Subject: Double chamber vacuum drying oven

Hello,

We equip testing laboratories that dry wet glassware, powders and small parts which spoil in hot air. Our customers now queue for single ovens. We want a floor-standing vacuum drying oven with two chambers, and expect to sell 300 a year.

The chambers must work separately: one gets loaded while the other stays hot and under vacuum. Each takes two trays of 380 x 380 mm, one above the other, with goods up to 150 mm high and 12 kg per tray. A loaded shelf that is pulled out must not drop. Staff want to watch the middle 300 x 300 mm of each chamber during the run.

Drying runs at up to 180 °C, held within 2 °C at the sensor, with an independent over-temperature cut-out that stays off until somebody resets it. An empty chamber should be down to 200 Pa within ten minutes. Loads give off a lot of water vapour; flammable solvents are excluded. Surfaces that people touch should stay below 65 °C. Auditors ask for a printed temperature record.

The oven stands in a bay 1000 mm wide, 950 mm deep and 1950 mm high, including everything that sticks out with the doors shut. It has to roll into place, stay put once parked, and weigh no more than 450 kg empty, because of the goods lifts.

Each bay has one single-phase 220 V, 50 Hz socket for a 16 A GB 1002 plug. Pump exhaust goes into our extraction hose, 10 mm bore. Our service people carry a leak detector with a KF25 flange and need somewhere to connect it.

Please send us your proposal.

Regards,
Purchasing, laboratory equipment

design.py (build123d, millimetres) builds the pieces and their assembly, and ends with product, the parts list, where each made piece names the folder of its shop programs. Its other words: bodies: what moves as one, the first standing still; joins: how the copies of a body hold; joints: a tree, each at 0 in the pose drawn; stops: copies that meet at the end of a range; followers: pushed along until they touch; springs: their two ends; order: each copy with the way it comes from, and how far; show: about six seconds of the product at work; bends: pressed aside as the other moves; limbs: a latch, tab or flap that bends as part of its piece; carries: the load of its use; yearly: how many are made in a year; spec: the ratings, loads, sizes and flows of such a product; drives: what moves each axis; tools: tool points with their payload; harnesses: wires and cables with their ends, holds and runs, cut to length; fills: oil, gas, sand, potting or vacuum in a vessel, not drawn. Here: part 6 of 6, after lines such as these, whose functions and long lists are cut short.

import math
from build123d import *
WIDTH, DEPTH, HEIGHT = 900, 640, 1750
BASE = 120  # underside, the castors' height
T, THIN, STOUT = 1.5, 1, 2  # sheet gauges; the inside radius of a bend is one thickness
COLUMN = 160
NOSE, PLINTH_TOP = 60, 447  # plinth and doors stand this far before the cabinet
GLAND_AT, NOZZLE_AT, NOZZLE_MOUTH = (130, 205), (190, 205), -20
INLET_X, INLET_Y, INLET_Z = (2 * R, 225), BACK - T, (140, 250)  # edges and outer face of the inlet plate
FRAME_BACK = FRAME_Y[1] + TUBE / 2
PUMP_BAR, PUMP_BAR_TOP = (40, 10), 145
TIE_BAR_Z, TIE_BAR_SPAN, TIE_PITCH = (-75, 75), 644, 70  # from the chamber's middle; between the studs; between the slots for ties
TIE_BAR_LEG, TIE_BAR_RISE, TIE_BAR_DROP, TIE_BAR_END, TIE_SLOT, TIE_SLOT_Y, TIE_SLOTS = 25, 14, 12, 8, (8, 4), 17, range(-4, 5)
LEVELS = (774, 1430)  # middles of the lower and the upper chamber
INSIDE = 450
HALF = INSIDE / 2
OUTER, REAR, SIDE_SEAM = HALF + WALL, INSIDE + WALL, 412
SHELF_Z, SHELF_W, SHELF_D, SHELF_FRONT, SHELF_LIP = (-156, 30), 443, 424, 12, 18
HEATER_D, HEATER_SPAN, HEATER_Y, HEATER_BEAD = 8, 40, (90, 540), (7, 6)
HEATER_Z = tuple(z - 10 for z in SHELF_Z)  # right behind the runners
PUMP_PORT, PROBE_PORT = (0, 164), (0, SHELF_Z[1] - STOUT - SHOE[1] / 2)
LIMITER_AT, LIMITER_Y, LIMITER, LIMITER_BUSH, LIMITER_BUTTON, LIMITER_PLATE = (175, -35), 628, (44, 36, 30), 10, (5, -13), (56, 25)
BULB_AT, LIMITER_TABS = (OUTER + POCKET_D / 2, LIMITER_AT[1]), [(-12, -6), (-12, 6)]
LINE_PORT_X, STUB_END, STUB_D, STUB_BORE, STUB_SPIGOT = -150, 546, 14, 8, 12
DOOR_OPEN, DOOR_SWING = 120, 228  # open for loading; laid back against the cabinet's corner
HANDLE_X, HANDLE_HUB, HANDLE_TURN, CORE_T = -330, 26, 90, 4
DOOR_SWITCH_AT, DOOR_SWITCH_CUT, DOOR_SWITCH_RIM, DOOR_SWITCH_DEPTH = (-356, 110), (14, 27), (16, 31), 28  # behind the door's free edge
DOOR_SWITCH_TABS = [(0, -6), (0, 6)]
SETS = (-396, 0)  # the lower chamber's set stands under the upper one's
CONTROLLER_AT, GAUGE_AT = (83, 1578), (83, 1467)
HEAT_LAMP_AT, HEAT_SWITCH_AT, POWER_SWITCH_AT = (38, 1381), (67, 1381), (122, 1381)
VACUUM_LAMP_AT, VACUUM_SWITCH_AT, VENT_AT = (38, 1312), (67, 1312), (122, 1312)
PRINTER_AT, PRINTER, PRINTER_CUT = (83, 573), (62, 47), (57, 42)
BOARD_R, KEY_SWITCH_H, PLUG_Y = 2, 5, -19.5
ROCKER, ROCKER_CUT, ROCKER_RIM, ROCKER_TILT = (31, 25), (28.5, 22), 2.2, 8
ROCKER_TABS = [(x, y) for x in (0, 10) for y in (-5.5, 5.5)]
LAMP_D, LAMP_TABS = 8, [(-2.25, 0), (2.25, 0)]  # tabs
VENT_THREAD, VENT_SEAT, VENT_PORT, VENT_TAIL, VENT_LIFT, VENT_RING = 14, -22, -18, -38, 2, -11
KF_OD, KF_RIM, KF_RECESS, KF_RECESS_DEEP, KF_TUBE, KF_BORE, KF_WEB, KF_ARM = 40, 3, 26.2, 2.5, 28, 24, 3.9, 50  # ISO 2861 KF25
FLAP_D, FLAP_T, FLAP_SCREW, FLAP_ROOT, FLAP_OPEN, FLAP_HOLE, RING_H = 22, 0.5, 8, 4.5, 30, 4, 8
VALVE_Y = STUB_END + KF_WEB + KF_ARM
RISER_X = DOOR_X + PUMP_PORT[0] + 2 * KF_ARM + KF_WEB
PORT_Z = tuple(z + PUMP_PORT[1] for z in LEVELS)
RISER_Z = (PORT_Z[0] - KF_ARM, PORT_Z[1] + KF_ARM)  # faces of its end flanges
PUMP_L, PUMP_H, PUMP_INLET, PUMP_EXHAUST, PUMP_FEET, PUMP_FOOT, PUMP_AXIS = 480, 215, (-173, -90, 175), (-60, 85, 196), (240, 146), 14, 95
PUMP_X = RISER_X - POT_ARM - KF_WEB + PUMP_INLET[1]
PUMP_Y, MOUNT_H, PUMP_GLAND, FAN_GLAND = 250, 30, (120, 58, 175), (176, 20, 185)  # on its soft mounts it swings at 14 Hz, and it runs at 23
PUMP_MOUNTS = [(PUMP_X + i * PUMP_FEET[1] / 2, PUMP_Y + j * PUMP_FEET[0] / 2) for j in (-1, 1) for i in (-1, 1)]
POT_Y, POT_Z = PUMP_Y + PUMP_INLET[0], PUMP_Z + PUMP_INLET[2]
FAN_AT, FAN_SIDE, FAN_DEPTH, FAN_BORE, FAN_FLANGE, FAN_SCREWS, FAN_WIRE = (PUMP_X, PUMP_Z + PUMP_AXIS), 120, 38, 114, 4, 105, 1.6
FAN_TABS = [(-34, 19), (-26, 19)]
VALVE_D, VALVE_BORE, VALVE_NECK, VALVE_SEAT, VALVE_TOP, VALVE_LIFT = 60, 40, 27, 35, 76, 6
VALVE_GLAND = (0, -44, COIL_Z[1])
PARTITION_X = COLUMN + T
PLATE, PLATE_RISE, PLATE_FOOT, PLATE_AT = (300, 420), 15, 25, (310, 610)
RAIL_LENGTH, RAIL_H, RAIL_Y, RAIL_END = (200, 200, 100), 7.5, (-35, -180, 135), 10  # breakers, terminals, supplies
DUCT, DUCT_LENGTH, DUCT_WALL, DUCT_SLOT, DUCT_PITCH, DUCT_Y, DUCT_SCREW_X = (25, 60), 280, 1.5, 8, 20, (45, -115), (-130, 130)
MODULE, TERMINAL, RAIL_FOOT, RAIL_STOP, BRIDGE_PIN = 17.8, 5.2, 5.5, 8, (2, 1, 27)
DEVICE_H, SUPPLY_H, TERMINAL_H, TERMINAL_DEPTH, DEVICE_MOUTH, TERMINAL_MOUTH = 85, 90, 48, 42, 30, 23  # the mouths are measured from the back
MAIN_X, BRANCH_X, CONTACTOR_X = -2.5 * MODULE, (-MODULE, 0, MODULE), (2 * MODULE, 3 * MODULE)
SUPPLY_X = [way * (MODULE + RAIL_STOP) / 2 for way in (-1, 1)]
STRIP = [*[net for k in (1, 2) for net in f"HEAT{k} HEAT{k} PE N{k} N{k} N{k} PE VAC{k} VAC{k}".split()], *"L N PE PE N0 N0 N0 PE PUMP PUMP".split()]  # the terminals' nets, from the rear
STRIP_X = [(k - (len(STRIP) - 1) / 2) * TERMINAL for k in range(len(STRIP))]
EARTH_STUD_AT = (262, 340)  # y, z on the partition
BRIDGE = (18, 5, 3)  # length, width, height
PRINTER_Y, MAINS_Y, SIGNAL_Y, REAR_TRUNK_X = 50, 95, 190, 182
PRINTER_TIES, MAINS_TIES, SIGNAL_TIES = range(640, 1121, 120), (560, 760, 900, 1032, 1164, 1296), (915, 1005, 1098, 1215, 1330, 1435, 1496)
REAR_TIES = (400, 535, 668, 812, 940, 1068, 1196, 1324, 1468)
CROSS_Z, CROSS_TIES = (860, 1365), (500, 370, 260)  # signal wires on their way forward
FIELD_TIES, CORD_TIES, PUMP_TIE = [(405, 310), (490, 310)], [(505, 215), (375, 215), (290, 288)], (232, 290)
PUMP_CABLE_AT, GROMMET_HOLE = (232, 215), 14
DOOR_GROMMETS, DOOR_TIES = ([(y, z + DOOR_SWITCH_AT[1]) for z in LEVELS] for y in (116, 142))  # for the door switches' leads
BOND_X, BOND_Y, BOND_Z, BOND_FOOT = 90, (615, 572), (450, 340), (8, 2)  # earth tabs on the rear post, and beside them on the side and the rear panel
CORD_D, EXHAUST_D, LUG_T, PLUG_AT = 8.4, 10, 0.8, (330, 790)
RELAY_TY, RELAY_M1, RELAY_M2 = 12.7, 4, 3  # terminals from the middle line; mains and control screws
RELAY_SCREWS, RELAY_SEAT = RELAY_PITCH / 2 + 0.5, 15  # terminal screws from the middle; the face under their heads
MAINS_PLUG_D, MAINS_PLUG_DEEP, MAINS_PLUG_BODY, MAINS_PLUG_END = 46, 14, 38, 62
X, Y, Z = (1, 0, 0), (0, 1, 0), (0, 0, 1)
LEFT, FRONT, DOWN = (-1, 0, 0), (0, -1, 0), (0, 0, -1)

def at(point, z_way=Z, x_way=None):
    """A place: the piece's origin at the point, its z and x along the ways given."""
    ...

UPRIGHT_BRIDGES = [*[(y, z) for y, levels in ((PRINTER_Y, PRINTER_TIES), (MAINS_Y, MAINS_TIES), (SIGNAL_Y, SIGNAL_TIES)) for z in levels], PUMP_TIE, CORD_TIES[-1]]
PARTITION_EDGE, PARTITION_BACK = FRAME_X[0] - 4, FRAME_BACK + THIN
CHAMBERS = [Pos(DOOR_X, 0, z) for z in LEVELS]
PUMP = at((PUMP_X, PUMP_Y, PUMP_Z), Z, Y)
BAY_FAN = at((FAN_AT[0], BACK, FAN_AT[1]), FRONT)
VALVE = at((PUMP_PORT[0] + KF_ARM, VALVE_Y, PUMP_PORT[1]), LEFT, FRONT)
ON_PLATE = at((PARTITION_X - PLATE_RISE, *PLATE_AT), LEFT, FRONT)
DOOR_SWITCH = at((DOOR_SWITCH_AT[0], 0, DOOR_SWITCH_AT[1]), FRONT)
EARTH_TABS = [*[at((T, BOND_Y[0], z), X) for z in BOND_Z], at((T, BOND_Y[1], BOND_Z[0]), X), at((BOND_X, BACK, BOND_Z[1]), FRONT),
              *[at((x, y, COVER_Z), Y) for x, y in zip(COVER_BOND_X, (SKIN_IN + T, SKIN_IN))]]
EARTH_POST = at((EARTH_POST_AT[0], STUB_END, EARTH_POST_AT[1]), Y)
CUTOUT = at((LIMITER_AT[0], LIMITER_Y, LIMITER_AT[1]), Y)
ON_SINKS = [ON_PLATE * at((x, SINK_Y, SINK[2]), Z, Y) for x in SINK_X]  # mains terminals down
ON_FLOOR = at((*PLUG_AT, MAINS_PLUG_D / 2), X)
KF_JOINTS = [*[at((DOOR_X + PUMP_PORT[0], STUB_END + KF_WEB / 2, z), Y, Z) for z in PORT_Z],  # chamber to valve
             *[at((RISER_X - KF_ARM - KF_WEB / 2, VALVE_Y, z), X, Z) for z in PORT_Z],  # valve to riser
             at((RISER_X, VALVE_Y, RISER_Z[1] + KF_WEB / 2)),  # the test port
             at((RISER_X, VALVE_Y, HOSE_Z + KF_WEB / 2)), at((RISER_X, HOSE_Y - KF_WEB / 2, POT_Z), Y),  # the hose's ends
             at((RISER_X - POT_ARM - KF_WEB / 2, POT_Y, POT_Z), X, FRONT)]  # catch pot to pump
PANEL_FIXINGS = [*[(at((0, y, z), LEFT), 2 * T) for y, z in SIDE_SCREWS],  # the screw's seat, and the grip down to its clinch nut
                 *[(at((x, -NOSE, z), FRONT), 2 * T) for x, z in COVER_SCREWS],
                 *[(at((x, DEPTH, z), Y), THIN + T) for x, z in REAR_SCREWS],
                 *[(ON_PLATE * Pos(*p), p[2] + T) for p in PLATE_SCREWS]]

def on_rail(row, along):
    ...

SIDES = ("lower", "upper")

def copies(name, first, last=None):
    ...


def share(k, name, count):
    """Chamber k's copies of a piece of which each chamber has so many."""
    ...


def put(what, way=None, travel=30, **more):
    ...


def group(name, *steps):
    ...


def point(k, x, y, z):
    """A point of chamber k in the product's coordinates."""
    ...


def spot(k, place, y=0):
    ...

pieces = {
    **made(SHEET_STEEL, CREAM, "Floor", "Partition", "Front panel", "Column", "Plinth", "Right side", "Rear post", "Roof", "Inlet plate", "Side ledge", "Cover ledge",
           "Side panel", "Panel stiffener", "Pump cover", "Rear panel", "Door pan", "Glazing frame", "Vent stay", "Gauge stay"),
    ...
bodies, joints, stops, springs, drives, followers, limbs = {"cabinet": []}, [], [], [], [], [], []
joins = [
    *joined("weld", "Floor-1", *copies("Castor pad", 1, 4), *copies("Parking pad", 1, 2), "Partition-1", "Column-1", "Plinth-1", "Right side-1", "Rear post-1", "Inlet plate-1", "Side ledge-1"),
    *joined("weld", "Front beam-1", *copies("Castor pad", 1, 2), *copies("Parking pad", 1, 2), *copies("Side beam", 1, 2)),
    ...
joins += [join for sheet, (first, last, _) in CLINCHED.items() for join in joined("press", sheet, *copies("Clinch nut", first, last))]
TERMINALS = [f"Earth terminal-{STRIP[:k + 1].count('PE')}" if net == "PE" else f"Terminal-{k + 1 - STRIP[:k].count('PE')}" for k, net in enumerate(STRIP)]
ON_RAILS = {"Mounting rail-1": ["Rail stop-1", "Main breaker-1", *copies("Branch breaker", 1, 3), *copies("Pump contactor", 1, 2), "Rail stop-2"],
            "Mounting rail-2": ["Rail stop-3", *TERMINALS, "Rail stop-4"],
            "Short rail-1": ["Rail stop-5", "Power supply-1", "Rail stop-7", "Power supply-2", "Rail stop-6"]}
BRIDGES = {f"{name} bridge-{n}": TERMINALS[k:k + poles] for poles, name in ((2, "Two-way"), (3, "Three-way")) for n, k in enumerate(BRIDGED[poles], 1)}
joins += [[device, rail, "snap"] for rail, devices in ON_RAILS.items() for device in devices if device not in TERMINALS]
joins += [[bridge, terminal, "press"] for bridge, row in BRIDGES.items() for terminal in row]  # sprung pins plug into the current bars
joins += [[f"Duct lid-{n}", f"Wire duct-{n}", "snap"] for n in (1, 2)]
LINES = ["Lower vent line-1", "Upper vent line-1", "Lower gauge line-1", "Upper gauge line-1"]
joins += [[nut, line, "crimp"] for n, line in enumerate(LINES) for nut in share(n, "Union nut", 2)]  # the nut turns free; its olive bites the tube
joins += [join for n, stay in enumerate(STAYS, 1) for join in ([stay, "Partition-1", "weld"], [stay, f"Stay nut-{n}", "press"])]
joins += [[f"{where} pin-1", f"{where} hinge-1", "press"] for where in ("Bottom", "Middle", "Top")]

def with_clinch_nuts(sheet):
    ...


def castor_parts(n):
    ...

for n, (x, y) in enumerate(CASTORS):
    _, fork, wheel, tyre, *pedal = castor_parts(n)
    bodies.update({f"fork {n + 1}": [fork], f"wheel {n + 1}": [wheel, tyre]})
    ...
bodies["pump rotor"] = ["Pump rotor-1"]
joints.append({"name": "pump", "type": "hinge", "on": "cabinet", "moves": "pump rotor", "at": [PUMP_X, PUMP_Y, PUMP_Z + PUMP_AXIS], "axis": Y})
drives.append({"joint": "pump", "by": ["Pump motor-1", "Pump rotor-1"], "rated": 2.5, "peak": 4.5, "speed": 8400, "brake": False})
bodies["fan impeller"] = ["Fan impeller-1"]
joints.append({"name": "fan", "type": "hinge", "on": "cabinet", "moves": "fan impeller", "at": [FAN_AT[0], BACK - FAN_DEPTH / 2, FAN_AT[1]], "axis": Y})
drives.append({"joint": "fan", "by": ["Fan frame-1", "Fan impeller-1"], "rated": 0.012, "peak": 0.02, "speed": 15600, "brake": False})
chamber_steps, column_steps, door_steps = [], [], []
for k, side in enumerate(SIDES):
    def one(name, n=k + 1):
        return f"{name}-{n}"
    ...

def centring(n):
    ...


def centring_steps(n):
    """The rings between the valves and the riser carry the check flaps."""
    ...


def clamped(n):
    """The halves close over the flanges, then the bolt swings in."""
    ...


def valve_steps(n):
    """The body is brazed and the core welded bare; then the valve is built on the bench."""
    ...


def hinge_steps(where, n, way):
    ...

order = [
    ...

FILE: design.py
    group("right side", *with_clinch_nuts("Right side-1"), put(copies("Panel stiffener", 3, 4), LEFT)), put("@right side", X, 40),
    group("rear post", *with_clinch_nuts("Rear post-1"), put(copies("Earth tab", 1, 2), X)), put("@rear post", LEFT, 40),
    put("@side ledge-1", path=[[0, 0, 40], [40, 0, 0], [0, 0, HEIGHT]]), put("@side ledge-2", Z, 100), put("Inlet plate-1", path=[[0, -5, 0], [0, 0, HEIGHT]]), put("Roof-1", Z, 60),
    *[put(castor_parts(n), DOWN) for n in range(4)],
    *[put(share(n, "Castor bolt", 2), path=[[0, 0, -20], [20 if n % 2 else -20, 0, 0], [0, 0, -BASE]]) for n in range(8)],
    *[step for n in (1, 2) for step in (group(f"parking foot {n}", put(f"Parking foot-{n}"), put(f"Parking nut-{n}", Z, 60)), put(f"@parking foot {n}", DOWN, 160))],
    # Each chamber stands with its feet on a stacker's forks, level with the bearers, and is pushed in along them; the upper one first, while its bolts can be reached from below
    *chamber_steps[1], *chamber_steps[0],
    group("guide", put("Riser guide-1"), put(copies("Guide nut", 1, 2), DOWN, 10)),
    *[group(f"{side} bar", put(f"Thermostat bracket-{k + 1}"), put(share(k, "Bracket nut", 2), DOWN, 10), put(f"Tie bar-{2 * k + 1}", Z), put(share(k, "Thermostat screw", 2), Z),
            *[put("@guide", DOWN), put(copies("Guide screw", 1, 2), Z)] * k,
            put([f"{part}-{k + 1}" for part in ("Limit thermostat", "Thermostat bulb", "Thermostat tabs")], path=[[0, -15, 0], [0, 0, 60]]), put(f"Thermostat nut-{k + 1}", Y)) for k, side in enumerate(SIDES)],
    put(copies("Grommet", 1, 3), LEFT, 180), put(["Tie bar-2", "Tie bar-4"], Y, 120), *[put(f"@{side} bar", Y, 320) for side in SIDES], put(copies("Cabinet nut", 1, 8), Y, 120),
    *column_steps, put("Printer-1", FRONT, 120), put("Name plate-1", FRONT, 80),
    group("electrical plate", *with_clinch_nuts("Electrical plate-1"), put([*ON_RAILS, *copies("Wire duct", 1, 2), *copies("Heat sink", 1, 2)], LEFT),
          put(copies("Panel screw", 21, len(PANEL_FIXINGS)), LEFT, 60), *[put([f"{part}-{n}" for part in ("Heater relay", "Relay base", "Relay terminals", "Relay lamp")], LEFT) for n in (1, 2)],
          put(copies("Relay screw", 1, 4), LEFT, 40),
          *[put([device, device.replace("-", " bar-")], FRONT, PLATE[0]) if device in TERMINALS else put(device, LEFT, 90) for devices in ON_RAILS.values() for device in devices],
          put(BRIDGES, LEFT, 60)),
    put("@electrical plate", LEFT, 180), put(copies("Cabinet nut", 9, 12), LEFT, 180), put(copies("Duct lid", 1, 2), LEFT, 180), put("Cabinet nut-13", LEFT, 180),
    put(["Cable gland-1", "Exhaust nozzle-1"], Y, 50), put(["Gland nut-1", "Nozzle nut-1"], path=[[0, -70, 0], [0, 0, 40], [-INLET_X[1], 0, 0]]), put(["Mains plug-1", "Plug contacts-1"], Y),
    # Pump and lines, from behind
    put(copies("Pump mount", 1, 4), path=[[0, 0, 60], [0, DEPTH, 0]]), put(["Pump body-1", "Pump motor-1", "Pump rotor-1"], path=[[0, 0, 10], [0, DEPTH + NOSE, 0]]),
    *[put(copies(f"Pump {part}", 1, 4), Z) for part in ("washer", "lock washer", "bolt")],
    *[centring_steps(n + 1) for n in range(len(KF_JOINTS))],
    *valve_steps(1), *valve_steps(2),
    *[group(f"riser half {n}", put(f"Riser tube-{n}"), put(f"Riser branch-{n}", LEFT), put(f"Riser flange-{n}", way)) for n, way in ((1, DOWN), (2, Z))],
    group("compensator", put("Riser bellows-1"), put("Bellows collar-1", DOWN), put("Bellows collar-2", Z)),
    group("riser", put("@riser half 1"), put("@compensator", Z), put("@riser half 2", Z)),
    group("manifold", put("@riser"), put(centring(5), Z), put("Test blank-1", Z), *clamped(5),
          put(centring(3), LEFT), put("@valve 1", LEFT), *clamped(3), put(centring(4), LEFT), put("@valve 2", LEFT), *clamped(4)),
    put(centring(1), Y, 120), put(centring(2), Y, 120), put("@manifold", Y, 120), *clamped(1), *clamped(2),
    put(centring(8), path=[[20, 0, 0], [0, -200, 0]]), put(["Catch pot-1", "Pot bowl-1"], path=[[10, 0, 0], [0, -250, 0]]), *clamped(8),
    put(centring(7), Y, DEPTH), put(centring(6), path=[[0, 0, -20], [0, 120, 0]]), put("Pump hose-1", Y, DEPTH), *clamped(6), *clamped(7),
    *[step for n, line in enumerate(LINES) for step in (group(line.lower(), put(line), put(share(n, "Union nut", 2), FRONT)), put(f"@{line.lower()}", path=[[0, 20, 0], [0, 0, 10], [0, DEPTH, 0]]))],
    *[put(copies(name, 1, 4), path=[[0, 0, 20], [-COLUMN, 0, 0]]) for name in ("Line clip", "Clip screw")],
    put(copies("Earth washer", 1, 2), Y, 120), put(copies("Earth screw", 1, 2), Y, 120),
    # The doors are hung from the bottom hinge upward
    *hinge_steps("Bottom", 0, Z), *door_steps[0], *hinge_steps("Middle", 1, FRONT), *door_steps[1], *hinge_steps("Top", 2, Z),
    group("side panel", put("Side panel-1"), put([*copies("Panel stiffener", 1, 2), "Earth tab-3"], X)), put("@side panel", LEFT), put(copies("Panel screw", 1, 4), LEFT),
    group("pump cover", put("Pump cover-1"), put("Earth tab-6", Y)), put("@pump cover", FRONT, 100), put(copies("Panel screw", 5, 8), FRONT, 100),
    group("rear panel", put("Rear panel-1"), put("Earth tab-4", FRONT), put(["Fan frame-1", "Fan impeller-1"], FRONT), put("Fan guard-1", Y), put(copies("Fan screw", 1, 4), Y),
          *[put(share(n, "Fan nut", 2), path=[[0, -10, 0], [0, 0, rise]]) for n, rise in enumerate((-30, 30))]),
    put("@rear panel", Y, 60), put(copies("Panel screw", 9, 20), Y, 40),
]


# ================================================================ Wiring
# Supplies
#   L, N: 220 V 50 Hz, 10.5 A (11.4 A while the pump pulls down) by the cord, 3 x 1.5 mm2, to the main breaker C16; behind it L0 feeds three branch breakers C6, and N0 is the neutral; 2.5 mm2
#   PE: cord, earth terminals on their rail, and from these the partition's stud, both chambers, both valves and the pump; the three screwed panels from the cabinet
#   L1, L2: 220 V, 4.4 A for each chamber, from its branch breaker to its green power switch; behind that ON1, N1 and ON2, N2; 1 mm2
#   L3: 220 V, 2.6 A for the pump, from the third branch breaker; 1 mm2
#   +12V: 1.25 A for each controller, from a rail power supply behind its power switch; AWG22
# Loads and inputs of each chamber
#   Four heaters of 235 W in parallel: heat switch, heater relay, limit thermostat (it stays open until it is reset); 1 mm2 PTFE wire along the tie bar
#   Amber lamp: behind the heater relay
#   Valve coil, 15 W, red lamp and the control input of a pump contactor: vacuum switch; 0.75 mm2
#   Controller board, 1 W: its output drives the heater relay
#   Door switch: in series with that output, so that the heaters are off while the door stands open; AWG22
#   Probe: Pt100 input of the controller board, by its own screened cable
# Shared loads
#   Pump motor, 370 W: the contacts of both pump contactors in parallel; 3 x 1 mm2. They drop out 15 min after their valves shut, so the pump warms up and clears its oil blanked off
#   Fan, 6 W: from the pump motor's terminal box; 0.75 mm2
#   Printer, 8 W: on the lower board, which is linked to the upper one; either feeds it 12 V through a diode, and a board that is off lets go of the serial line
LIVE, NEUTRAL, SWITCHED, CONTROL, CONTROL_NEUTRAL = "1 mm2 brown", "1 mm2 blue", "1 mm2 black", "0.75 mm2 red", "0.75 mm2 blue"
MAINS_AMPS, CHAMBER_AMPS, HEATER_AMPS, PUMP_AMPS, COIL_AMPS, PRINTER_AMPS, SIGNAL_AMPS = 11.4, 4.4, 1.07, 2.6, 0.1, 0.7, 0.01
DUCT_LEVEL, FAN, TIE_BAR_EDGE, TIE_BAR_TOP = 22, 48, FRAME_BACK + 22, [z + TIE_BAR_RISE for z in TIE_BAR_Z]
BREAKOUTS = ((-2, -1, 0, 1, 2, 3, 5, 6), (-2, -1, 0, 1, 2, 3, 6))  # slots of each duct at which its bundle branches or ends
harnesses = []


def xyz(vector):
    return [round(v, 2) for v in vector]


def on_plate(x, y, z):
    return xyz((ON_PLATE * Pos(x, y, z)).position)


class Harness(dict):
    """Each method adds an end, hold, run or wire; ends and holds give back their names."""

    def __init__(self, name, after):
        super().__init__(name=name, after=after, ends={}, holds={}, runs=[], wires=[], cables=[])
        harnesses.append(self)

    def end(self, name, on, by, place, out, **more):
        self["ends"][name] = {"on": on, "by": by, "at": xyz(place), "out": xyz(out), **more}
        return name

    def socket(self, k, reference):
        self["ends"][f"{SIDES[k]} {reference}"] = {"board": f"Controller board-{k + 1}", "ref": reference, "out": Y}
        return f"{SIDES[k]} {reference}"

    def device(self, name, on, row, x, way, pitch=MODULE / 2):
        """The upper (1) or lower (-1) mouths of a unit on a rail; pin 1 is at the rear."""
        height, mouth = ((DEVICE_H, DEVICE_MOUTH), (TERMINAL_H, TERMINAL_MOUTH), (SUPPLY_H, DEVICE_MOUTH))[row]
        return self.end(name, on, "ferrule", (on_rail(row, x) * Pos(0, way * height / 2, mouth)).position, (0, 0, way), row=FRONT, pitch=pitch)

    def pins(self, name, on, by, place, spots, out, row=Y):
        """Several single ends; their spots by pin number, out and row are those of the piece at that place."""
        pins, plane = {str(pin): xyz((place * Pos(p)).position) for pin, p in spots}, Plane(place)
        out, row = [xyz(plane.from_local_coords(way) - plane.origin) for way in (out, row)]
        return self.end(name, on, by, [(min(v) + max(v)) / 2 for v in zip(*pins.values())], out, row=row, pins=pins)

    def terminal(self, n, way):
        return self.device(f"X{n}", TERMINALS[n - 1], 1, STRIP_X[n - 1], way)

    def fan(self, numbers, jacket=False):
        """Wires that spread to the lower mouths of these terminals. Gives the breakout, or the end of their cable's jacket."""
        place = on_plate((STRIP_X[min(numbers) - 1] + STRIP_X[max(numbers) - 1]) / 2, RAIL_Y[1] - TERMINAL_H / 2 - FAN, RAIL_H - RAIL_FOOT + TERMINAL_MOUTH)
        if jacket:
            self["ends"]["jacket"] = {"by": "strip", "at": place, "along": Z}
        start = "jacket" if jacket else self.hold(place, Z)
        for n in numbers:
            x, y, z = self["ends"][self.terminal(n, -1)]["at"]
            slack = [[x - 18, y, z - 28]] if jacket and STRIP[n - 1] == "PE" else []  # the earth core lets go last
            self.run(start, 0, *slack, [x, y, z - 13], f"X{n}", dressed=True)
        return start

    def relay(self, k, way):
        """The heater relay's mains screws 1 and 2 (-1) or control screws 3 and 4 (1)."""
        screws = enumerate([(way * RELAY_SCREWS, way * side * RELAY_TY, RELAY_SEAT) for side in (-1, 1)], 2 + way)
        return self.pins(f"relay {k + 1}", f"Relay terminals-{k + 1}", f"fork M{RELAY_M2 if way > 0 else RELAY_M1}", ON_SINKS[k], screws, (way, 0, 0), Z)

    def hold(self, place, along, **more):
        """A loose breakout, unless something holds it; one place is one hold."""
        for name, known in self["holds"].items():
            if known["at"] == xyz(place):
                return name
        name = f"h{len(self['holds']) + 1}"
        self["holds"][name] = {"at": xyz(place), "along": along, **more}
        return name

    def bridge(self, y, z, d):
        """A tie on the partition, round a bundle d across."""
        return self.hold((PARTITION_X - BRIDGE[2] - d / 2, y, z), Z if (y, z) in UPRIGHT_BRIDGES else Y, tie="Partition-1")

    def tie_bar(self, k, level, slot, lift):
        """A tie in a slot of chamber k's lower (0) or upper (1) bar; the slots count from its middle."""
        return self.hold(point(k, slot * TIE_PITCH, TIE_BAR_EDGE, TIE_BAR_TOP[level] + lift), X, tie=share(k, "Tie bar", 2)[level])

    def run(self, *way, **more):
        """Where no length stands between two holds, the bundle is pulled straight."""
        via, holds = [way[0]], self["holds"]
        for span in zip(way, way[1:]):
            if all(isinstance(stop, str) and stop in holds for stop in span):
                via.append(round(math.dist(*[holds[stop]["at"] for stop in span]) + 0.5, 1))
            via.append(span[1])
        self["runs"].append({"via": via, **more})

    def wire(self, net, kind, amps, *pins):
        """A wire from each pin to the next."""
        self["wires"] += [[net, start, end, kind, amps] for start, end in zip(pins, pins[1:])]

    def cable(self, kind, d, start, end, *cores):
        self["cables"].append({"kind": kind, "d": d, "from": start, "to": end, **({"cores": [list(core) for core in cores]} if cores else {})})


def wire_plate_and_switches():
    h = Harness("Plate and switches", "Cabinet nut-12")

    def slot(duct, n):
        return h.hold(on_plate(n * DUCT_PITCH + DUCT_PITCH / 2, DUCT_Y[duct], DUCT_LEVEL), Y)

    def drop(duct, n, end, lane=1):
        """Out of the duct through slot n."""
        start, way = max(n, BREAKOUTS[duct][0]), -h["ends"][end]["out"][2]
        corner = [on_plate(n * DUCT_PITCH, DUCT_Y[duct], DUCT_LEVEL)] if start != n else []
        h.run(slot(duct, start), 0, *corner, on_plate(n * DUCT_PITCH, DUCT_Y[duct] + way * DUCT[0] / 2, DUCT_LEVEL + 3 * lane), end, dressed=True)

    for k, net in enumerate(STRIP):
        if net != "PE" and k + 1 not in (6, 15):  # the valves' neutrals come by the bridges
            drop(1, k // 4 - 3, h.terminal(k + 1, 1), (3, 2, 0, 1)[k % 4])
    drop(1, -2, h.device("main in", "Main breaker-1", 0, MAIN_X, -1, MODULE))
    drop(0, -2, h.device("main out", "Main breaker-1", 0, MAIN_X, 1, MODULE))
    for n, x in enumerate(BRANCH_X, 1):
        drop(1, n - 2, h.device(f"branch {n}", f"Branch breaker-{n}", 0, x, -1))
        drop(0, n - 2, h.device(f"branch {n} in", f"Branch breaker-{n}", 0, x, 1))
    h.wire("L", "2.5 mm2 brown", MAINS_AMPS, "X19.1", "main in.2")
    h.wire("N", "2.5 mm2 blue", MAINS_AMPS, "X20.1", "main in.1")
    h.wire("L0", "2.5 mm2 brown", MAINS_AMPS, "main out.2", *[f"branch {n} in.1" for n in (1, 2, 3)])
    h.wire("N0", "2.5 mm2 blue", MAINS_AMPS, "main out.1", "X25.1")
    h.wire("L3", LIVE, PUMP_AMPS, "branch 3.1", "contactor 1 in.1", "contactor 2 in.1")
    h.wire("N0", NEUTRAL, COIL_AMPS, "main out.1", "contactor 1 out.2", "contactor 2 out.2")
    trunk = [h.bridge(MAINS_Y, z, d) for z, d in zip(MAINS_TIES, (15, 13, 13, 9.5, 9.5, 9.5))]
    for k, n in ((0, 1), (1, 2)):
        side, first = 2 * k - 1, 9 * k
        drop(1, 2 + k, h.device(f"contactor {n} in", f"Pump contactor-{n}", 0, CONTACTOR_X[k], -1))
        drop(0, 2 + k, h.device(f"contactor {n} out", f"Pump contactor-{n}", 0, CONTACTOR_X[k], 1))
        drop(0, side, h.device(f"supply {n}", f"Power supply-{n}", 2, SUPPLY_X[k], -1))
        drop(0, 5 * side, h.relay(k, -1))
        between = (HEAT_SWITCH_AT[1] + VACUUM_SWITCH_AT[1]) / 2
        fork = [h.hold(spot(k, (x, between), MAINS_Y - 10), X) for x in (125, 90, 58)]
        h.run(trunk[2 + 3 * k], 63, *fork, cover="spiral")
        for job, place, start, turn, tabs in (("Power", POWER_SWITCH_AT, 0, 90, (2, 0, 3, 1)), ("Heat", HEAT_SWITCH_AT, 1, 0, (2, 0)), ("Vacuum", VACUUM_SWITCH_AT, 1, 0, (3, 1))):
            spots = enumerate([(*ROCKER_TABS[tab], -19) for tab in tabs], 1)
            h.run(fork[start], 72, h.pins(f"{job.lower()} {n}", f"{job} switch-{n}", "spade 6.3", at(spot(k, place), FRONT) * Rot(0, 0, turn), spots, DOWN))
        for job, place in (("Heat", HEAT_LAMP_AT), ("Vacuum", VACUUM_LAMP_AT)):
            spots = enumerate([(*tab, -25) for tab in LAMP_TABS], 1)
            h.run(fork[2], 70, h.pins(f"{job.lower()} lamp {n}", f"{job} lamp-{n}", "spade 2.8", at(spot(k, place), FRONT), spots, DOWN))
        h.wire(f"L{n}", LIVE, CHAMBER_AMPS, f"branch {n}.1", f"power {n}.1")
        h.wire("N0", NEUTRAL, CHAMBER_AMPS, f"X{22 + n}.1", f"power {n}.3")
        h.wire(f"ON{n}", LIVE, CHAMBER_AMPS, f"power {n}.2", f"heat {n}.1")
        h.wire(f"ON{n}", CONTROL, COIL_AMPS, f"heat {n}.1", f"vacuum {n}.1")
        h.wire(f"ON{n}", CONTROL, COIL_AMPS, f"power {n}.2", f"supply {n}.2")
        h.wire(f"N{n}", NEUTRAL, CHAMBER_AMPS, f"power {n}.4", f"X{first + 4}.1")
        h.wire(f"N{n}", "0.5 mm2 blue", SIGNAL_AMPS, f"power {n}.4", f"heat lamp {n}.2", f"vacuum lamp {n}.2")
        h.wire(f"N{n}", CONTROL_NEUTRAL, COIL_AMPS, f"X{first + 5}.1", f"supply {n}.1")
        h.wire(f"ENABLE{n}", SWITCHED, 4 * HEATER_AMPS, f"heat {n}.2", f"relay {n}.1")
        h.wire(f"HEAT{n}", SWITCHED, 4 * HEATER_AMPS, f"relay {n}.2", f"X{first + 2}.1")
        h.wire(f"HEAT{n}", CONTROL, SIGNAL_AMPS, f"X{first + 1}.1", f"heat lamp {n}.1")
        h.wire(f"VAC{n}", CONTROL, COIL_AMPS, f"X{first + 8}.1", f"vacuum {n}.2", f"vacuum lamp {n}.1")
        h.wire(f"VAC{n}", CONTROL, COIL_AMPS, f"X{first + 9}.1", f"contactor {n} in.2")
        h.wire("PUMP", SWITCHED, PUMP_AMPS, f"contactor {n} out.1", f"X{26 + n}.1")
    for duct, slots in enumerate(BREAKOUTS):
        h.run(*[slot(duct, n) for n in slots], **{"in": f"Wire duct-{duct + 1}"})
    junction = h.hold((PARTITION_X - 11, MAINS_Y, PLATE_AT[1] + 15), Z)
    h.run(slot(0, 6), 108, junction, cover="spiral")
    h.run(slot(1, 6), 125, trunk[0], junction, *trunk[1:], cover="spiral")

def wire_chambers():
    h = Harness("Chambers", "@upper gauge line-1")
    low = [h.bridge(y, z, 10.5) for y, z in FIELD_TIES]
    trunk = [h.hold((REAR_TRUNK_X, PARTITION_BACK + BRIDGE[2] + (5.25 if z < LEVELS[0] else 3.75), z), Z, tie="Partition-1") for z in REAR_TIES]
    h.run(*low, 142, [PARTITION_X - 6, PARTITION_BACK + 10, 328], *trunk, cover="braid")
    for k, n in ((0, 1), (1, 2)):
        first = 9 * k
        h.run(h.fan([first + m for m in (2, 3, 4, 6, 7, 8)]), (85, 125)[k], low[0], cover="braid")
        bar = [h.tie_bar(k, 0, slot, lift) for slot, lift in ((-4, 4.4), (-2, 4.4), (0, 3.2), (1, 3.2), (3, 3.2))]
        high_bar = [h.tie_bar(k, 1, slot, 2.6) for slot in (-4, -3)]
        h.run(trunk[2 + 5 * k], 110, point(k, -335, 545, TIE_BAR_TOP[0] + 8), *bar, cover="braid")
        for m, (side, z) in enumerate([(side, z) for side in (-1, 1) for z in HEATER_Z], 4 * k + 1):
            h.run(bar[0] if side < 0 else bar[-1], (148, 125, 148, 118)[(m - 1) % 4], point(k, side * (OUTER + 15), HEATER_Y[1] + 42, z + math.copysign(15, TIE_BAR_Z[0] - z)),
                  h.end(f"heater {m}", f"Heater tabs-{m}", "spade 6.3", point(k, side * (OUTER + HEATER_D / 2), HEATER_Y[1] + 8, z), Y, row=Z, pitch=HEATER_SPAN))
        h.run(bar[1], 70, h.end(f"earth {n}", f"Earth post-{n}", "ring M4", (CHAMBERS[k] * EARTH_POST).position, LEFT, row=Y))
        h.run(trunk[3 + 5 * k], 112, point(k, -335, 545, TIE_BAR_TOP[1] + 6), *high_bar, 140,
              h.end(f"valve {n}", f"Valve coil-{n}", "screw", (CHAMBERS[k] * VALVE * Pos(VALVE_GLAND)).position, LEFT, row=Y, pitch=2.4), cover="sleeve")
        h.run(bar[3], 120, point(k, LIMITER_AT[0] - 35, TIE_BAR_EDGE, LIMITER_AT[1] - 3),
              h.pins(f"limit {n}", f"Thermostat tabs-{n}", "spade 6.3", CHAMBERS[k] * CUTOUT, enumerate([(*tab, -LIMITER[2] - 2) for tab in LIMITER_TABS], 1), DOWN))
        left_low, left_high, right_low, right_high = [f"heater {4 * k + m}" for m in (1, 2, 3, 4)]
        h.wire(f"HEAT{n}", "1 mm2 PTFE black", 4 * HEATER_AMPS, f"X{first + 2}.1", f"limit {n}.1")
        for high, low_one in ((left_high, left_low), (right_high, right_low)):
            h.wire(f"LIMIT{n}", "1 mm2 PTFE brown", 2 * HEATER_AMPS, f"limit {n}.2", f"{high}.1", f"{low_one}.1")
        h.wire(f"N{n}", "1 mm2 PTFE blue", 4 * HEATER_AMPS, f"X{first + 4}.1", *[f"{heater}.2" for heater in (left_low, left_high, right_high, right_low)])
        h.wire("PE", "1.5 mm2 silicone green-yellow", 0, f"X{first + 3}.1", f"earth {n}.1")
        for pin, (net, colour, m) in enumerate(((f"VAC{n}", "red", 8), (f"N{n}", "blue", 6), ("PE", "green-yellow", 7)), 1):
            h.wire(net, f"0.75 mm2 silicone {colour}", COIL_AMPS, f"X{first + m}.1", f"valve {n}.{pin}")


def printer_wires(h, start, end):
    for pin, (net, colour) in enumerate((("PRINTER", "red"), ("DATA", "white"), ("GND", "black")), 1):
        h.wire(net, f"AWG22 {colour}", SIGNAL_AMPS if net == "DATA" else PRINTER_AMPS, f"{start}.{pin}", f"{end}.{pin}")


def wire_signals():
    h = Harness("Signals", "@upper gauge line-1")
    trunk = [h.bridge(SIGNAL_Y, z, d) for z, d in zip(SIGNAL_TIES, (8, 8, 8, 4.6, 4.6, 7.4, 7.4))]
    cross = [[h.bridge(y, z, d) for y, d in zip(CROSS_TIES, sizes)] for z, sizes in zip(CROSS_Z, ((4.8, 6.4, 7.4), (4.8, 4.8, 4.8)))]
    h.run(*cross[0], 102, *trunk)
    h.run(*cross[1], 112, trunk[5])
    for k, n in ((0, 1), (1, 2)):
        probe = h.end(f"probe {n}", f"Probe-{n}", "lead", point(k, PROBE_PORT[0], STUB_END + 46.5, PROBE_PORT[1]), Y)
        under_bar = [h.tie_bar(k, 1 - k, slot, -T - 2.4) for slot in ((-1, -2, -4), (-3, -4))[k]]
        h.run(probe, (175, 270)[k], *under_bar, 149, [REAR_TRUNK_X, 556, CROSS_Z[k]], cross[k][0])
        h.run(h.device(f"supply {n}", f"Power supply-{n}", 2, SUPPLY_X[k], 1), (115, 100)[k], cross[0][2])
        h.run(h.relay(k, 1), (125, 148)[k], (cross[0][1], trunk[0])[k])
        fork = h.hold(spot(k, (CONTROLLER_AT[0], CONTROLLER_AT[1] + PLUG_Y), 95), Y)
        h.run(trunk[2 + 4 * k], 150, fork, cover="spiral")
        supply, sensor, link = [h.socket(k, reference) for reference in ("J1", "J2", "J4")]
        for plug, length in ((supply, 80), (sensor, 75), (link, 85)):
            h.run(fork, length, plug)
        tabs = enumerate([(*tab, -DOOR_SWITCH_DEPTH - 2) for tab in DOOR_SWITCH_TABS], 1)
        door = h.pins(f"door {n}", f"Door switch-{n}", "spade 6.3", CHAMBERS[k] * DOOR_SWITCH, tabs, DOWN)
        h.run(door, 149, *[[PARTITION_X + x, *DOOR_GROMMETS[k]] for x in (6, -6)], h.bridge(*DOOR_TIES[k], 3.7), (66, 76)[k], trunk[6 * k], cover="sleeve")
        amps = 0.1 + PRINTER_AMPS
        h.wire("+12V", "AWG22 red", amps, f"supply {n}.1", f"{supply}.1")
        h.wire("GND", "AWG22 black", amps, f"supply {n}.2", f"{supply}.2")
        h.wire("SSR+", "AWG22 orange", SIGNAL_AMPS, f"{supply}.3", f"{door}.1")
        h.wire(f"SHUT{n}", "AWG22 yellow", SIGNAL_AMPS, f"{door}.2", f"relay {n}.3")
        h.wire("SSR-", "AWG22 grey", SIGNAL_AMPS, f"{supply}.4", f"relay {n}.4")
        h.cable("3x0.25 screened silicone cable", 4.8, probe, sensor, *[(net, str(pin), str(pin), colour, SIGNAL_AMPS) for pin, (net, colour) in enumerate((("FORCE", "red"), ("RTD+", "red"), ("RTD-", "white"), ("GND", "screen")), 1)])
    printer_wires(h, "lower J4", "upper J4")


def wire_printer():
    h = Harness("Printer cable", "Printer-1")
    board, printer = h.socket(0, "J3"), h.end("printer", "Printer-1", "JST XH 3", (PRINTER_AT[0], 55, PRINTER_AT[1]), Y, row=X)
    h.run(board, 135, [100, 58, 1156], [135, 62, 1148], *[h.bridge(PRINTER_Y, z, 4.4) for z in PRINTER_TIES[::-1]], 140, [125, 85, 585], printer, cover="grey sleeve")
    printer_wires(h, board, printer)


def three_cores(h, size, d, start, numbers, amps):
    """A cable whose live, neutral and earth cores go to these terminals. Gives the end of its jacket."""
    cores = [(STRIP[n - 1], str(pin), str(pin), colour, amps * (pin < 3)) for pin, (n, colour) in enumerate(zip(numbers, ("brown", "blue", "green-yellow")), 1)]
    h.cable(f"3x{size} cable", d, start, h.fan(numbers, jacket=True), *cores)
    for n, (net, pin, _, colour, load) in zip(numbers, cores):
        h.wire(net, f"{size} mm2 {colour}", load, f"jacket.{pin}", f"X{n}.1")
    return "jacket"


def wire_cord():
    h = Harness("Mains cord", "Mains plug-1")
    plug = h.end("plug", "Mains plug-1", "mould", (ON_FLOOR * Pos(0, 0, MAINS_PLUG_END)).position, X)
    gland = h.hold((GLAND_AT[0], INLET_Y + 9, GLAND_AT[1]), Y, by="Cable gland-1")
    ties = [h.bridge(y, z, CORD_D) for y, z in CORD_TIES]
    on_floor = [[x, y, CORD_D / 2] for x, y in ((500, 790), (740, 790), (790, 745), (740, 700), (370, 700))]
    h.run(plug, 1230, *on_floor, [270, 705, 50], [175, 708, 178], gland, 149, *ties[:2], 126, ties[2], 82, three_cores(h, 1.5, CORD_D, plug, (19, 20, 21), MAINS_AMPS))


def wire_earth():
    h = Harness("Earth lead", "Duct lid-2")
    h.run(h.terminal(22, -1), 72, h.end("stud", "Partition stud-5", "ring M5", (PARTITION_X, *EARTH_STUD_AT), Z, row=LEFT))
    h.wire("PE", "2.5 mm2 green-yellow", 0, "X22.1", "stud.1")


def wire_panels():
    for panel, tabs in (("Side panel", (0, 2)), ("Rear panel", (1, 3)), ("Pump cover", (4, 5))):
        h = Harness(f"{panel} earth", "Hinge screw-9")
        ends = [h.end(name, f"Earth tab-{m + 1}", "spade 6.3", (EARTH_TABS[m] * Pos(0, 0, 2 * BOND_FOOT[1])).position, Plane(EARTH_TABS[m]).z_dir, row=xyz(Plane(EARTH_TABS[m]).x_dir))
                for name, m in zip(("cabinet", "panel"), tabs)]
        h.run(ends[0], 130, ends[1])
        h.wire("PE", "1.5 mm2 flex green-yellow", 0, "cabinet.1", "panel.1")


def wire_pump():
    h = Harness("Pump cable", "Pump bolt-4")
    motor = h.end("motor", "Pump motor-1", "lead", (PUMP * Pos(PUMP_GLAND)).position, LEFT)
    ties = [h.hold((x, PUMP_MOUNTS[2][1], PUMP_BAR_TOP + 3.2), X, tie="Pump bar-2") for x in (320, 290)]
    h.run(motor, 255, *ties, 315, [PARTITION_X + 20, *PUMP_CABLE_AT], [PARTITION_X - 8, *PUMP_CABLE_AT], h.bridge(*PUMP_TIE, 6.4), 82,
          three_cores(h, 1, 6.3, motor, (27, 25, 26), PUMP_AMPS))


def wire_fan():
    h = Harness("Fan lead", "Pump bolt-4")
    motor = h.end("motor", "Pump motor-1", "screw", (PUMP * Pos(FAN_GLAND)).position, Y, row=X, pitch=2.4)
    fan = h.pins("fan", "Fan frame-1", "spade 2.8", BAY_FAN, enumerate([(x, FAN_SIDE / 2 + 1, z) for x, z in FAN_TABS], 1), Y, X)
    h.run(motor, 270, fan, cover="sleeve")
    for pin, (net, colour) in enumerate((("PUMP", "black"), ("N0", "blue")), 1):
        h.wire(net, f"0.75 mm2 flex {colour}", COIL_AMPS, f"motor.{pin}", f"fan.{pin}")


def lay_exhaust():
    h = Harness("Exhaust hose", "Pump bolt-4")
    pump = h.end("filter", "Pump body-1", "fitting", (PUMP * Pos(PUMP_EXHAUST)).position, LEFT)
    nozzle = h.end("nozzle", "Exhaust nozzle-1", "fitting", (NOZZLE_AT[0], INLET_Y + NOZZLE_MOUTH, NOZZLE_AT[1]), FRONT)
    h.run(pump, 575, [315, 260, 355], [310, 480, 240], [255, 558, NOZZLE_AT[1]], nozzle)
    h.cable("PU hose 10x8", EXHAUST_D, pump, nozzle)


for lay in (wire_plate_and_switches, wire_chambers, wire_signals, wire_printer, wire_cord, wire_earth, wire_panels, wire_pump, wire_fan, lay_exhaust):
    lay()

# ================================================================ The whole
SHELF_KG = 15
product = {
    "name": "Double chamber vacuum drying oven",
    "yearly": 300,
    "pieces": pieces, "bodies": bodies, "joins": joins, "joints": joints, "stops": stops, "springs": springs, "drives": drives, "followers": followers, "limbs": limbs, "order": order, "harnesses": harnesses,
    "bends": [[f"Door gasket-{n}", f"Sealing pane-{n}"] for n in (1, 2)],  # the pane folds the lip
    "tools": [{"on": shelf, "at": point(k, 0, SHELF_FRONT + SHELF_D / 2, z), "payload_kg": SHELF_KG} for k in (0, 1) for shelf, z in zip(share(k, "Shelf", 2), SHELF_Z)],
    "carries": [{"on": [shelf], "newtons": 10 * SHELF_KG} for shelf in copies("Shelf", 1, 4)],
    "fills": [{"in": wrap, "of": "vacuum", "litres": round(INSIDE ** 3 / 1e6)} for wrap in copies("Chamber wrap", 1, 2)],
    "show": [
        {"move": {"upper handle": HANDLE_TURN, "lower handle": HANDLE_TURN}, "seconds": 0.5},
        {"move": {"upper door": DOOR_OPEN, "lower door": 100}, "seconds": 1.1},
        {"move": {"upper shelf 1": 280, "lower shelf 2": 280}, "seconds": 0.6},
        {"move": {"upper shelf 1": 0, "lower shelf 2": 0}, "seconds": 0.6},
        {"move": {"upper door": 0, "lower door": 0}, "seconds": 1.1},
        {"move": {"upper handle": 0, "lower handle": 0}, "seconds": 0.5},
        {"move": {f"{side} {job} switch": 2 * ROCKER_TILT for side in SIDES for job in ("power", "vacuum", "heat")} | {f"{side} {name}": lift for side in SIDES for name, lift in (("valve", VALVE_LIFT), ("flap", FLAP_OPEN))}, "seconds": 0.3},
        {"move": {"pump": 2880, "fan": 5400, "upper gauge": 268, "lower gauge": 268}, "seconds": 1.4, "steady": True},
        {"move": {f"{side} {name}": 0 for side in SIDES for name in ("vacuum switch", "heat switch", "valve", "flap")}, "seconds": 0.3},
        {"move": {"upper vent": 540, "lower vent": 540, "upper gauge": 0, "lower gauge": 0}, "seconds": 1},
    ],
    "spec": {
        "size": [None, None, HEIGHT],
        "grams": 320000,
        "volts": 220, "watts": 2300, "mbar": 1.33, "range_c": [35, 200], "bake_c": 200,
        "loads": [{"in": wrap, "bar": -1} for wrap in copies("Chamber wrap", 1, 2)],
        "hot": {heater: 450 for heater in copies("Heater", 1, 8)},  # the sheath at 1.3 W/cm2; its cold ends stay under 150 C
        "vacuum": [*copies("Chamber wrap", 1, 2), *copies("Chamber side", 1, 4), *copies("Chamber plate", 1, 4), *copies("Chamber rim", 1, 2), *copies("Sealing pane", 1, 2), *copies("Door gasket", 1, 2),
                   *[copy for name in ("Pump stub", "Probe stub", "Port flange", "Riser tube", "Riser flange", "Riser branch", "Bellows collar") for copy in copies(name, 1, 2)], "Riser bellows-1",
                   *[copy for name in ("Line stub", "Shelf") for copy in copies(name, 1, 4)], *copies("Runner", 1, 8),
                   *[copy for name in ("Valve body", "Valve arm", "Valve bonnet", "Core tube", "Valve pole", "Valve plunger", "Seal retainer", "Check seat", "Check flap", "Probe shoe") for copy in copies(name, 1, 2)]],
        "mates": [*[[f"Port flange-{k + 1}", "KF25 flange", point(k, PUMP_PORT[0], STUB_END, PUMP_PORT[1]), Y] for k in (0, 1)],
                  ["Riser flange-1", "KF25 flange", [RISER_X, VALVE_Y, RISER_Z[0]], DOWN], ["Riser flange-2", "KF25 flange", [RISER_X, VALVE_Y, RISER_Z[1]], Z],
                  *[[f"Riser branch-{n}", "KF25 flange", [RISER_X - KF_ARM, VALVE_Y, z], LEFT] for n, z in enumerate(PORT_Z, 1)],
                  *[[f"Valve arm-{k + 1}", "KF25 flange", point(k, PUMP_PORT[0], VALVE_Y - KF_ARM, PUMP_PORT[1]), FRONT] for k in (0, 1)],
                  *[[f"Valve body-{k + 1}", "KF25 flange", point(k, PUMP_PORT[0] + KF_ARM, VALVE_Y, PUMP_PORT[1]), X] for k in (0, 1)],
                  *[[stub, "G1/4"] for stub in copies("Probe stub", 1, 2)]],
        "flows": [*[{"of": "air", "bar": -1, "in": point(k, 0, HALF, PUMP_PORT[1]), "out": [PUMP_X - PUMP_INLET[1] - 20, POT_Y, POT_Z],
                     "open": {f"{side} valve": VALVE_LIFT, f"{side} flap": FLAP_OPEN}, "shut": {f"{side} valve": 0, f"{side} flap": FLAP_OPEN}}
                    for k, side in enumerate(SIDES)],
                  *[{"of": "air", "bar": -1, "in": [VENT_AT[0], -VENT_PORT, VENT_AT[1] + SETS[k] - 8], "out": spot(k, VENT_AT, -VENT_TAIL), "open": {f"{side} vent": 360 * VENT_LIFT}, "shut": {f"{side} vent": 0}}
                    for k, side in enumerate(SIDES)]],  # the vent's air goes on by its copper line to the chamber
    },
}
